**Product**
A toy xylophone: six tuned bars and a beater.

**Who it is for**
- Children from 18 months, playing on a table or floor.
- Nursery shops that want a first instrument which really plays a tune.

**Volume and cost**
- 50,000 a year.
- Factory cost of no more than €4, packed.

**Music**
- The first six notes of the C major scale, at standard pitch. The octave is open.
- Each note within 30 cents as delivered.
- Each note rings for at least one second after a light blow.
- Each note offers the beater a clear area of at least 30 × 16 mm, with nothing standing up in it.

**Size and mass**
- The instrument fits a tray pocket of 190 × 115 × 30 mm.
- The beater fits a channel beside it, 150 mm long, 30 mm wide and 30 mm deep.
- Less than 300 g together, so that a toddler can carry it.

**Use and environment**
- Indoors. It will be mouthed, wiped with a damp cloth, dropped and carried upside down.
- Bars must not knock against each other.
- No moulded plastic: our retailers ask for this.

**Safety**
- EN 71-1 for children under 36 months. No small part may come off after:
  - a straight pull of 90 N on anything that a child can grip, in the direction that would draw it off;
  - a torque of 0.34 N m;
  - five drops from 850 mm;
  - a press of 110 N.
- EN 71-3 for all surfaces and coatings.

**Open**
- Construction, materials, processes and suppliers.

# The design

**What the brief asks of a bar**

A bar rings as a free beam. Its middle and ends swing in opposite directions about two still lines, the nodes, 22.4% of the length from each end. It has to be held there, and loosely. The safety rules want the opposite: nothing may come off at 90 N. Most of this design settles that conflict.

**Octave, thickness and length**

I choose steel. Aluminium carries sound at nearly the same speed, so its bars would be as long, but at a third of the mass they would lose their energy sooner to whatever they rest on.

Pitch follows f = 1.028 t c / L², with c about 5,170 m/s in steel. At 2 mm thick, a bar of 100.7 mm gives 1.028 × 0.002 × 5,170 / 0.1007² = 1,048 Hz, which is C6. The other five are 95.1, 89.7, 87.1, 82.2 and 77.6 mm long, up to A6.

- An octave lower, the C bar would be 142 mm long and miss the 115 mm pocket.
- An octave higher, the A bar would be 55 mm long, with only 22 mm clear between 8 mm pin heads on its nodes. The brief asks for 30.
- At 2.5 mm thick, all bars grow by 12% and their mass by 40%, from about 164 to 229 g. The set would weigh some 330 g.
- At 1.5 mm thick, the A bar has 29 mm clear between heads on its nodes, just short. Pins further out would clear 30, but an error of 0.02 mm in thickness would shift the notes by 23 cents instead of 17.

So the bars are 2 mm thick and 20 mm wide, on 25 mm centres.

**Rails that converge**

Two rails carry the bars. Shorter bars have their nodes closer together, so the rails converge, at 4 degrees a side. The pins stand 61.7 mm apart on the C bar and 44.3 mm apart on the A bar, between 0.7 and 3.1 mm outside the nodes.

The C bar gives up the most accuracy. In return its free ends are 19.5 mm long, against 22.6 mm with pins on the nodes, which eases both bending and tipping. Parallel rails 49 mm apart would miss the nodes of both end bars by about 3 mm too, and leave the C bar with free ends of nearly 26 mm.

**One board with a window**

Without moulded plastic, the frame is wood. Beech is hard and grips a nail well. A plain board would do the job, but the window takes out about 50 g. Without it the set would weigh some 315 g. The window also leaves the bars' middles open below, though only in part under the two outer bars.

Four strips glued into a frame would waste less beech, but add four joints that get wet and must stay true to the pin holes. One routed board has none. It is 169 mm long, 80 mm wide tapering to 56, and 15 mm thick, with 15 mm rails. The grain runs along the rails.

**Pins that hold the bars and leave them loose**

A cord through the bars would suit the sound, but it wears and can be pulled out in a loop. Screws hold, but twelve of them must each be driven to an exact height. I take bought ring-shank nails, 2.5 × 17 mm with an 8 mm domed head, and press them in. At this cost aim, a bought nail and a press stroke beat a screw and its driving time.

- **Play.** Each pilot is 12 mm deep and the nail's blunt tip stands on its floor. That puts the head 5 mm above the wood: 2 mm of felt, 2 mm of bar and 1 mm of free lift. The floor sets this play, and resists a blow that would drive the pin deeper.
- **Grip.** The pilot is 1.8 mm across, against barbs of 2.7 mm on a root of 2.3 mm, so the beech closes in between the barbs.
- **Pull.** Lifting the end of a bar with 90 N levers it about the far felt's outer edge. The A bar is the worst: one pin takes 90 × 66.4 / 49.8 = 120 N. The handbook formula for ring nails gives about 870 N in beech, and half that if the wood relaxes.
- **Splitting.** Pins stand 7.5 mm from the rails' sides and at least 20 mm from the frame's ends.

The bar holes are 4 mm, which leaves 0.75 mm each way round the shank. Two neighbours skewed towards each other still keep about 2.6 mm between their ends.

**Felt under the bars**

A bar lying on bare wood would buzz. A felt strip, 11 × 140 × 2 mm, is glued along each rail. One shape serves both sides, and its ends hide under the outer bars.

**The beater**

A ball end lets a toddler strike at any angle. A head too big for the 42.7 mm gauge for ball-ended toys would not fit the 30 mm channel. I rely on the 18-month age grade instead, and make the ball 23.5 mm.

Turning ball and handle from one rod would avoid a joint, but cut away about two thirds of the wood. A turned maple ball on a stock 12 mm maple dowel costs less. The joint is a 10.9 mm tenon, 15 mm long, glued into an 11 mm socket. Its glue face is about 510 mm², so 90 N is 0.2 MPa.

Bending sets the thickness. On a 7 mm dowel with a 6.4 mm tenon, and with the ball held, about 20 N sideways at the handle's end would snap the tenon, and a toddler could choke on the loose ball. The thicker tenon is 10.5 mm across between its flutes. There 90 N, 107 mm away, gives 85 MPa, against about 100 MPa for the dry wood. The 15 mm depth eases the prying on the ball.

**Making them at 50,000 a year**

- **Bars:** stamped from coil, 300,000 a year. All six come from one coil, so any thickness error moves the scale together. The strip is temper-rolled DC01, which yields at 310 MPa or more. They are tumbled, phosphated and painted after piercing, so the holes are coated too.
- **Frame:** drilled and routed from planed board, turned over to round the lower edges, then varnished. The window's 5 mm corners suit a router cutter.
- **Felt:** cut on a steel-rule die, with at least 4 mm left beside each 3 mm hole.
- **Ball:** drilled, turned and parted off from rod, sanded and oiled.
- **Handle:** sawn and sanded, then its tenon is turned and fluted. It stays bare, which saves a coat.

**Order of assembly**

Glue the felts to the frame, lay on the bars, and press the pins through them to the pilots' floors. Glue the handle into the ball up to its shoulder. Strike every bar before packing.

**Check against the brief**

- **Notes within 30 cents:** to be tested. The formula puts the bars 1 to 6 cents high, before the effect of holes, corners and paint. Strip held within 0.02 mm adds up to 17 cents. Ordinary coil, 0.06 mm out, would shift the scale by 50.
- **Ring of one second:** to be tested.
- **Clear area:** met; 36 × 20 mm on the shortest bar, against 30 × 16.
- **Size:** met; 169 × 102.2 mm with the bars' play, and 22.5 mm high, for a pocket of 190 × 115 × 30. The beater is 129 mm long and 23.5 mm across, for a channel of 150 × 30 × 30.
- **Mass:** met, at 264 g of the 300 allowed.
- **Bars not knocking:** met; about 2.6 mm remains.
- **Carried upside down:** met; the bars drop 1 mm onto the 8 mm heads, which can't pass their 4 mm holes.
- **No moulded plastic:** met.
- **Pull of 90 N:** to be tested. A lifted C bar sees 90 × 19.5 / 10.7 = 164 MPa at its hole. A bar dragged lengthwise while raised, with one pin taking it all, bends the shank to about 235 MPa at the wood's surface, and to as much as 90 × 5 / 1.19 = 377 MPa 1 mm further down, where the root between the barbs is only 2.3 mm across. The nail's supplier must confirm a higher yield, or the shank must be thicker. The beater's handle is to be pulled sideways too, dry and damp: the dry tenon should hold, but soaked maple can fall to about 65 MPa, and the tenon would then snap at some 70 N. The handle must therefore be shortened, to stand out less than 80 mm from the ball instead of 107. The ball could also still split round its socket, where the wall thins to 0.5 mm; its strength has to be worked out before release.
- **Torque of 0.34 N m:** to be tested. The tenon sees 1.5 MPa of shear at its flutes, against about 14 MPa for the wood.
- **Press of 110 N:** to be tested. The worst case is the C bar's end with the frame held: 110 × 19.5 / 10.7 = 200 MPa, under yield.
- **Drops, mouthing, damp wiping and EN 71-3:** to be tested.
- **Cost of €4:** not costed. Bought nails, stock dowel, one coil and one felt shape serve it, but quotes for parts, labour and packing must settle it.

These weak spots stay open:

- The pins have 4.8 diameters in the wood, less than the 6 usual in structural timber. A thicker frame would give more, for more mass. Unless the pull tests bear out 4.8, it must grow to 18 mm, with 20 mm nails.
- Pressing a long bar's end with about 6 N tips the toy. The frame must be wider there, or the buyer be asked whether this will do.
- The ball passes the 42.7 mm gauge, so the age grade must be confirmed with the test house.

design.py (build123d, millimetres) builds the pieces and their assembly, and ends with product, the parts list, where each made piece names the folder of its shop programs. Its other words: bodies: what moves as one, the first standing still; joins: how the copies of a body hold; joints: a tree, each at 0 in the pose drawn; holds_by: the pair that keeps a setting, or hand, or load; loose: taken away before the rest moves; stops: copies that meet at the end of a range; order: each copy with the way it comes from, and how far; show: about six seconds of the product at work; beside: lies by the product; yearly: how many are made in a year; spec: the ratings, loads, sizes and flows of such a product; turn: leaves its place by turning.

FILE: design.py
"""Six-note toy glockenspiel, C6 to A6, with its mallet."""
from math import asin, cos, degrees, radians, sqrt, tan

from build123d import *


# Tone bars, lowest note first; 0.1 of length is 4 cents of pitch
BAR_LENGTHS = {"C": 100.7, "D": 95.1, "E": 89.7, "F": 87.1, "G": 82.2, "A": 77.6}
BAR_W, BAR_CORNER_R, BAR_EDGE_R, BAR_PITCH = 20, 3, 0.4, 25
BAR_T = 2  # within 0.02, all six from one coil, to stay in tune
BAR_HOLE_D = 4  # loose on the pin, so that the bar rings
BAR_LIFT = 1  # free play under the pin heads

# Frame; y = 0 lies midway between the first and last bars
FRAME_FRONT, FRAME_BACK = -86.5, 82.5
FRONT_CORNER_R, BACK_CORNER_R = 8, 5
FRAME_EDGE_R = 1  # on both faces
RAIL_W, RAIL_ANGLE = 15, 4
RAIL_SPAN = 53  # between the rails' centre lines at y = 0
FRAME_T = 15
WINDOW_L, WINDOW_R = 130, 5  # ends under the first and last bars
PILOT_D = 1.8  # the beech closes in between the pin's rings

# Felt strips
FELT_W = 11
FELT_L, FELT_T, FELT_CORNER_R, FELT_HOLE_D = 140, 2, 1, 3

# Pins: bought ring-shank nails 2.5 x 17 with a domed head and a blunt tip
HEAD_D = 8
HEAD_H, RIM_H, RIM_R = 2.5, 0.6, 0.25
SHANK_D, SHANK_L, NECK_R = 2.5, 17, 0.3
TIP_D, TIP_L = 1.5, 1
RING_COUNT, RING_PITCH, RING_D, ROOT_D = 11, 1, 2.7, 2.3  # barbs, square toward the head

# Mallet: a stock dowel, whose turned tenon is glued into the ball up to its shoulder
BALL_D, HANDLE_D, HANDLE_L, HANDLE_EDGE_R = 23.5, 12, 122, 0.4
SOCKET_D, GLUE_PLAY, GLUE_POCKET = 11, 0.1, 1
TENON_L, TENON_CHAMFER = 15, 0.5  # thick and deep for a sideways pull at the handle's end, still to be tested damp
FLUTE_COUNT, FLUTE_DEPTH = 12, 0.2  # pressed in; they spread the glue and let the air out of the socket
BALL_X, BALL_Y = 70.5, 31.5  # where it lies beside the toy

BAR_Y = {note: (k - (len(BAR_LENGTHS) - 1) / 2) * BAR_PITCH for k, note in enumerate(BAR_LENGTHS)}
BAR_Z = FRAME_T + FELT_T
HEAD_Z = BAR_Z + BAR_T + BAR_LIFT
PILOT_DEPTH = FRAME_T - (HEAD_Z - SHANK_L)  # the pin's tip stands on the pilot's floor, which keeps the bar's play
FELT_PITCH = BAR_PITCH / cos(radians(RAIL_ANGLE))
RING_Z = [TIP_L - SHANK_L + k * RING_PITCH for k in range(RING_COUNT)]
BALL_R = BALL_D / 2
MOUTH_Z = sqrt(BALL_R**2 - (HANDLE_D / 2) ** 2)
SOCKET_DEPTH = TENON_L + GLUE_POCKET
TENON_D = SOCKET_D - GLUE_PLAY


def rail_x(y):
    """The right rail's centre line, which runs just outside the nodes of the bars."""
    return RAIL_SPAN / 2 - y * tan(radians(RAIL_ANGLE))


PIN_XY = [(side * rail_x(y), y) for y in BAR_Y.values() for side in (-1, 1)]


def taper(front, back, beyond_rail, front_r, back_r):
    """A round-cornered trapezium whose sides run parallel to the rails."""
    front_x, back_x = rail_x(front) + beyond_rail, rail_x(back) + beyond_rail
    with BuildSketch(mode=Mode.PRIVATE) as shape:
        Polygon((-front_x, front), (front_x, front), (back_x, back), (-back_x, back), align=None)
        fillet(shape.vertices().group_by(Axis.Y)[0], front_r)
        fillet(shape.vertices().group_by(Axis.Y)[-1], back_r)
    return shape.sketch


FRAME_OUTLINE = taper(FRAME_FRONT, FRAME_BACK, RAIL_W / 2, FRONT_CORNER_R, BACK_CORNER_R)
WINDOW_OUTLINE = taper(-WINDOW_L / 2, WINDOW_L / 2, -RAIL_W / 2, WINDOW_R, WINDOW_R)


def make_frame():
    with BuildPart() as frame:
        with BuildSketch():
            add(FRAME_OUTLINE)
            add(WINDOW_OUTLINE, mode=Mode.SUBTRACT)
        extrude(amount=FRAME_T)
        fillet(frame.edges().filter_by(Plane.XY), FRAME_EDGE_R)
        with Locations(Plane.XY.offset(FRAME_T)), Locations(*PIN_XY):
            Hole(PILOT_D / 2, PILOT_DEPTH)
    return frame.part


def make_felt():
    with BuildPart() as felt:
        with BuildSketch():
            RectangleRounded(FELT_W, FELT_L, FELT_CORNER_R)
            with GridLocations(0, FELT_PITCH, 1, len(BAR_LENGTHS)):
                Circle(FELT_HOLE_D / 2, mode=Mode.SUBTRACT)
        extrude(amount=FELT_T)
    return felt.part


def make_bar(note):
    with BuildPart() as bar:
        with BuildSketch():
            RectangleRounded(BAR_LENGTHS[note], BAR_W, BAR_CORNER_R)
        extrude(amount=BAR_T)
        fillet(bar.edges().filter_by(Plane.XY), BAR_EDGE_R)
        with GridLocations(2 * rail_x(BAR_Y[note]), 0, 2, 1):
            Hole(BAR_HOLE_D / 2)
    return bar.part


def make_pin():
    """The underside of the head is at 0."""
    rings = [(d / 2, z) for z in RING_Z for d in (RING_D, ROOT_D)]
    with BuildPart() as pin:
        with BuildSketch(Plane.XZ) as section:
            with BuildLine():
                Polyline((0, HEAD_H), (0, -SHANK_L), (TIP_D / 2, -SHANK_L), *rings, (SHANK_D / 2, RING_Z[-1] + RING_PITCH / 2),
                         (SHANK_D / 2, 0), (HEAD_D / 2, 0), (HEAD_D / 2, RIM_H))
                TangentArc((0, HEAD_H), (HEAD_D / 2, RIM_H), tangent=(1, 0))
            make_face()
            fillet(section.vertices().sort_by_distance((SHANK_D / 2, 0))[0], NECK_R)
            fillet(section.vertices().group_by(Axis.X)[-1], RIM_R)
        revolve(axis=Axis.Z)
    return pin.part


def make_ball():
    with BuildPart() as ball:
        Sphere(BALL_R)
        split(bisect_by=Plane.XY.offset(MOUTH_Z), keep=Keep.BOTTOM)
        with Locations((0, 0, MOUTH_Z)):
            Hole(SOCKET_D / 2, SOCKET_DEPTH)
    return ball.part


def make_handle():
    with BuildPart() as handle:
        with BuildSketch():
            Circle(TENON_D / 2)
        extrude(amount=TENON_L)
        chamfer(handle.edges().sort_by(Axis.Z)[0], TENON_CHAMFER)
        with BuildSketch(), PolarLocations(TENON_D / 2, FLUTE_COUNT):
            Circle(FLUTE_DEPTH)
        extrude(amount=TENON_L, mode=Mode.SUBTRACT)
        with BuildSketch(Plane.XY.offset(TENON_L)):
            Circle(HANDLE_D / 2)
        extrude(amount=HANDLE_L - TENON_L)
        fillet(handle.edges().sort_by(Axis.Z)[-1], HANDLE_EDGE_R)
    return handle.part


# The mallet lies on its ball and on the end of its handle.
MALLET_DROOP = degrees(asin((BALL_R - HANDLE_D / 2) / (MOUTH_Z - TENON_L + HANDLE_L - HANDLE_EDGE_R)))
MALLET = Location((BALL_X, BALL_Y, BALL_R), (90 + MALLET_DROOP, 0, 0))

if __name__ == "__main__":
    felt, pin = make_felt(), make_pin()
    assembly = Compound(children=[
        Location((0, 0, 0)) * make_frame(),  # Frame-1
        *[Location((side * rail_x(0), 0, FRAME_T), side * RAIL_ANGLE) * felt for side in (-1, 1)],  # Felt strip
        Location((0, BAR_Y["C"], BAR_Z)) * make_bar("C"),  # Bar C-1
        Location((0, BAR_Y["D"], BAR_Z)) * make_bar("D"),  # Bar D-1
        Location((0, BAR_Y["E"], BAR_Z)) * make_bar("E"),  # Bar E-1
        Location((0, BAR_Y["F"], BAR_Z)) * make_bar("F"),  # Bar F-1
        Location((0, BAR_Y["G"], BAR_Z)) * make_bar("G"),  # Bar G-1
        Location((0, BAR_Y["A"], BAR_Z)) * make_bar("A"),  # Bar A-1
        *[Location((x, y, HEAD_Z)) * pin for x, y in PIN_XY],  # Pin
        MALLET * make_ball(),  # Mallet ball-1
        MALLET * Location((0, 0, MOUTH_Z - TENON_L)) * make_handle(),  # Mallet handle-1
    ])

BAR_COLOURS = {"C": "#b3c6a6", "D": "#b0a89c", "E": "#f6ebb8", "F": "#f5f1e3", "G": "#d5d7d1", "A": "#f6e9cc"}
PINS = [f"Pin-{k + 1}" for k in range(len(PIN_XY))]
FELTS = ["Felt strip-1", "Felt strip-2"]
MALLET_COPIES = ["Mallet ball-1", "Mallet handle-1"]

# The hand swings the mallet up from the table and down on the middle of each bar, which hops on the rebound.
STRIKE, RAISED = 180, 140
REACH = {note: BALL_Y - y for note, y in BAR_Y.items()}
SCALE_RUN = [{"move": move, "seconds": seconds} for note in BAR_Y for move, seconds in (
    ({"mallet.slide": REACH[note]}, 0.25),
    ({"mallet.turn": STRIKE}, 0.2),
    ({"mallet.turn": RAISED, f"hop {note}": BAR_LIFT}, 0.2),
    ({f"hop {note}": 0}, 0.1))]

product = {
    "name": "Six-note toy glockenspiel with mallet",
    "yearly": 50000,
    "pieces": {
        "Frame": {"folder": "frame", "material": "beech", "finish": "beech"},
        "Felt strip": {"folder": "felt", "material": "felt", "finish": "white felt"},
        # The strip is temper-rolled DC01+C390, which yields at 310 MPa or more
        **{f"Bar {note}": {"folder": f"bar_{note.lower()}", "material": "steel DC01", "finish": f"{colour} paint"}
           for note, colour in BAR_COLOURS.items()},
        "Pin": {"bought": "ring-shank nail 2.5 x 17, domed head 8, blunt tip", "material": "cold-heading steel C10C", "finish": "nickel"},
        "Mallet ball": {"folder": "ball", "material": "maple", "finish": "maple"},
        "Mallet handle": {"folder": "handle", "material": "maple", "finish": "maple"},
    },
    "bodies": {"frame": ["Frame-1"], **{f"bar {note}": [f"Bar {note}-1"] for note in BAR_Y}, "mallet": MALLET_COPIES},
    "joins": [*[[felt, "Frame-1", "glue"] for felt in FELTS], *[[pin, "Frame-1", "press"] for pin in PINS], [*MALLET_COPIES, "glue"]],
    "joints": [
        # The rebound lifts a bar and its weight returns it; it also shifts 0.75 each way and rocks on its pins
        *[{"name": f"hop {note}", "type": "slide", "on": "frame", "moves": f"bar {note}", "at": [0, y, BAR_Z],
           "axis": [0, 0, 1], "range": [0, BAR_LIFT], "holds_by": "load"} for note, y in BAR_Y.items()],
        {"name": "mallet", "type": "turn-slide", "on": "frame", "moves": "mallet", "loose": True, "holds_by": "hand",
         "at": [BALL_X / 2, BALL_Y, BALL_R + (BAR_Z + BAR_T) / 2], "axis": [0, -1, 0],
         "range": {"slide": [REACH["A"], BALL_Y - FRAME_FRONT + BALL_D], "turn": [0, STRIKE]}},
    ],
    "stops": [*[{"joint": f"hop {note}", "at": 0, "between": [f"Bar {note}-1", felt]} for note in BAR_Y for felt in FELTS],
              *[{"joint": f"hop {note}", "at": BAR_LIFT, "between": [f"Bar {note}-1", pin]}
                for k, note in enumerate(BAR_Y) for pin in PINS[2 * k:2 * k + 2]]],
    "beside": MALLET_COPIES,
    "order": [
        {"put": ["Frame-1"]},
        {"put": FELTS, "from": [0, 0, 1], "travel": 20},
        {"put": [f"Bar {note}-1" for note in BAR_Y], "from": [0, 0, 1], "travel": 20},
        {"put": PINS, "from": [0, 0, 1], "travel": 30},
        {"group": "mallet", "steps": [{"put": ["Mallet ball-1"]},
                                      {"put": ["Mallet handle-1"], "from": MALLET.z_axis.direction, "travel": 20}]},
        {"put": ["@mallet"], "from": [0, 0, 1], "travel": 30},
    ],
    "show": [{"move": {"mallet.turn": RAISED, "mallet.slide": REACH["C"]}, "seconds": 0.8}, *SCALE_RUN,
             {"move": {"mallet.turn": 0, "mallet.slide": 0}, "seconds": 0.8}],
    "spec": {"grams": 264, "size": [None, FRAME_BACK - FRAME_FRONT, None],
             "loads": [{"on": "Pin-1", "newtons": 90, "way": [0, 0, 1]},  # the pull test for toys
                       {"on": "Bar C-1", "newtons": 90, "way": [1, 0, 0]},
                       {"on": "Bar C-1", "newtons": 90, "way": [0, 0, 1], "at": [BAR_LENGTHS["C"] / 2, BAR_Y["C"], BAR_Z]},
                       {"on": "Mallet handle-1", "newtons": 90, "way": MALLET.z_axis.direction},
                       {"on": "Bar C-1", "newtons": 110, "way": [0, 0, -1], "at": [0, BAR_Y["C"], BAR_Z + BAR_T]}]},  # the compression test
}
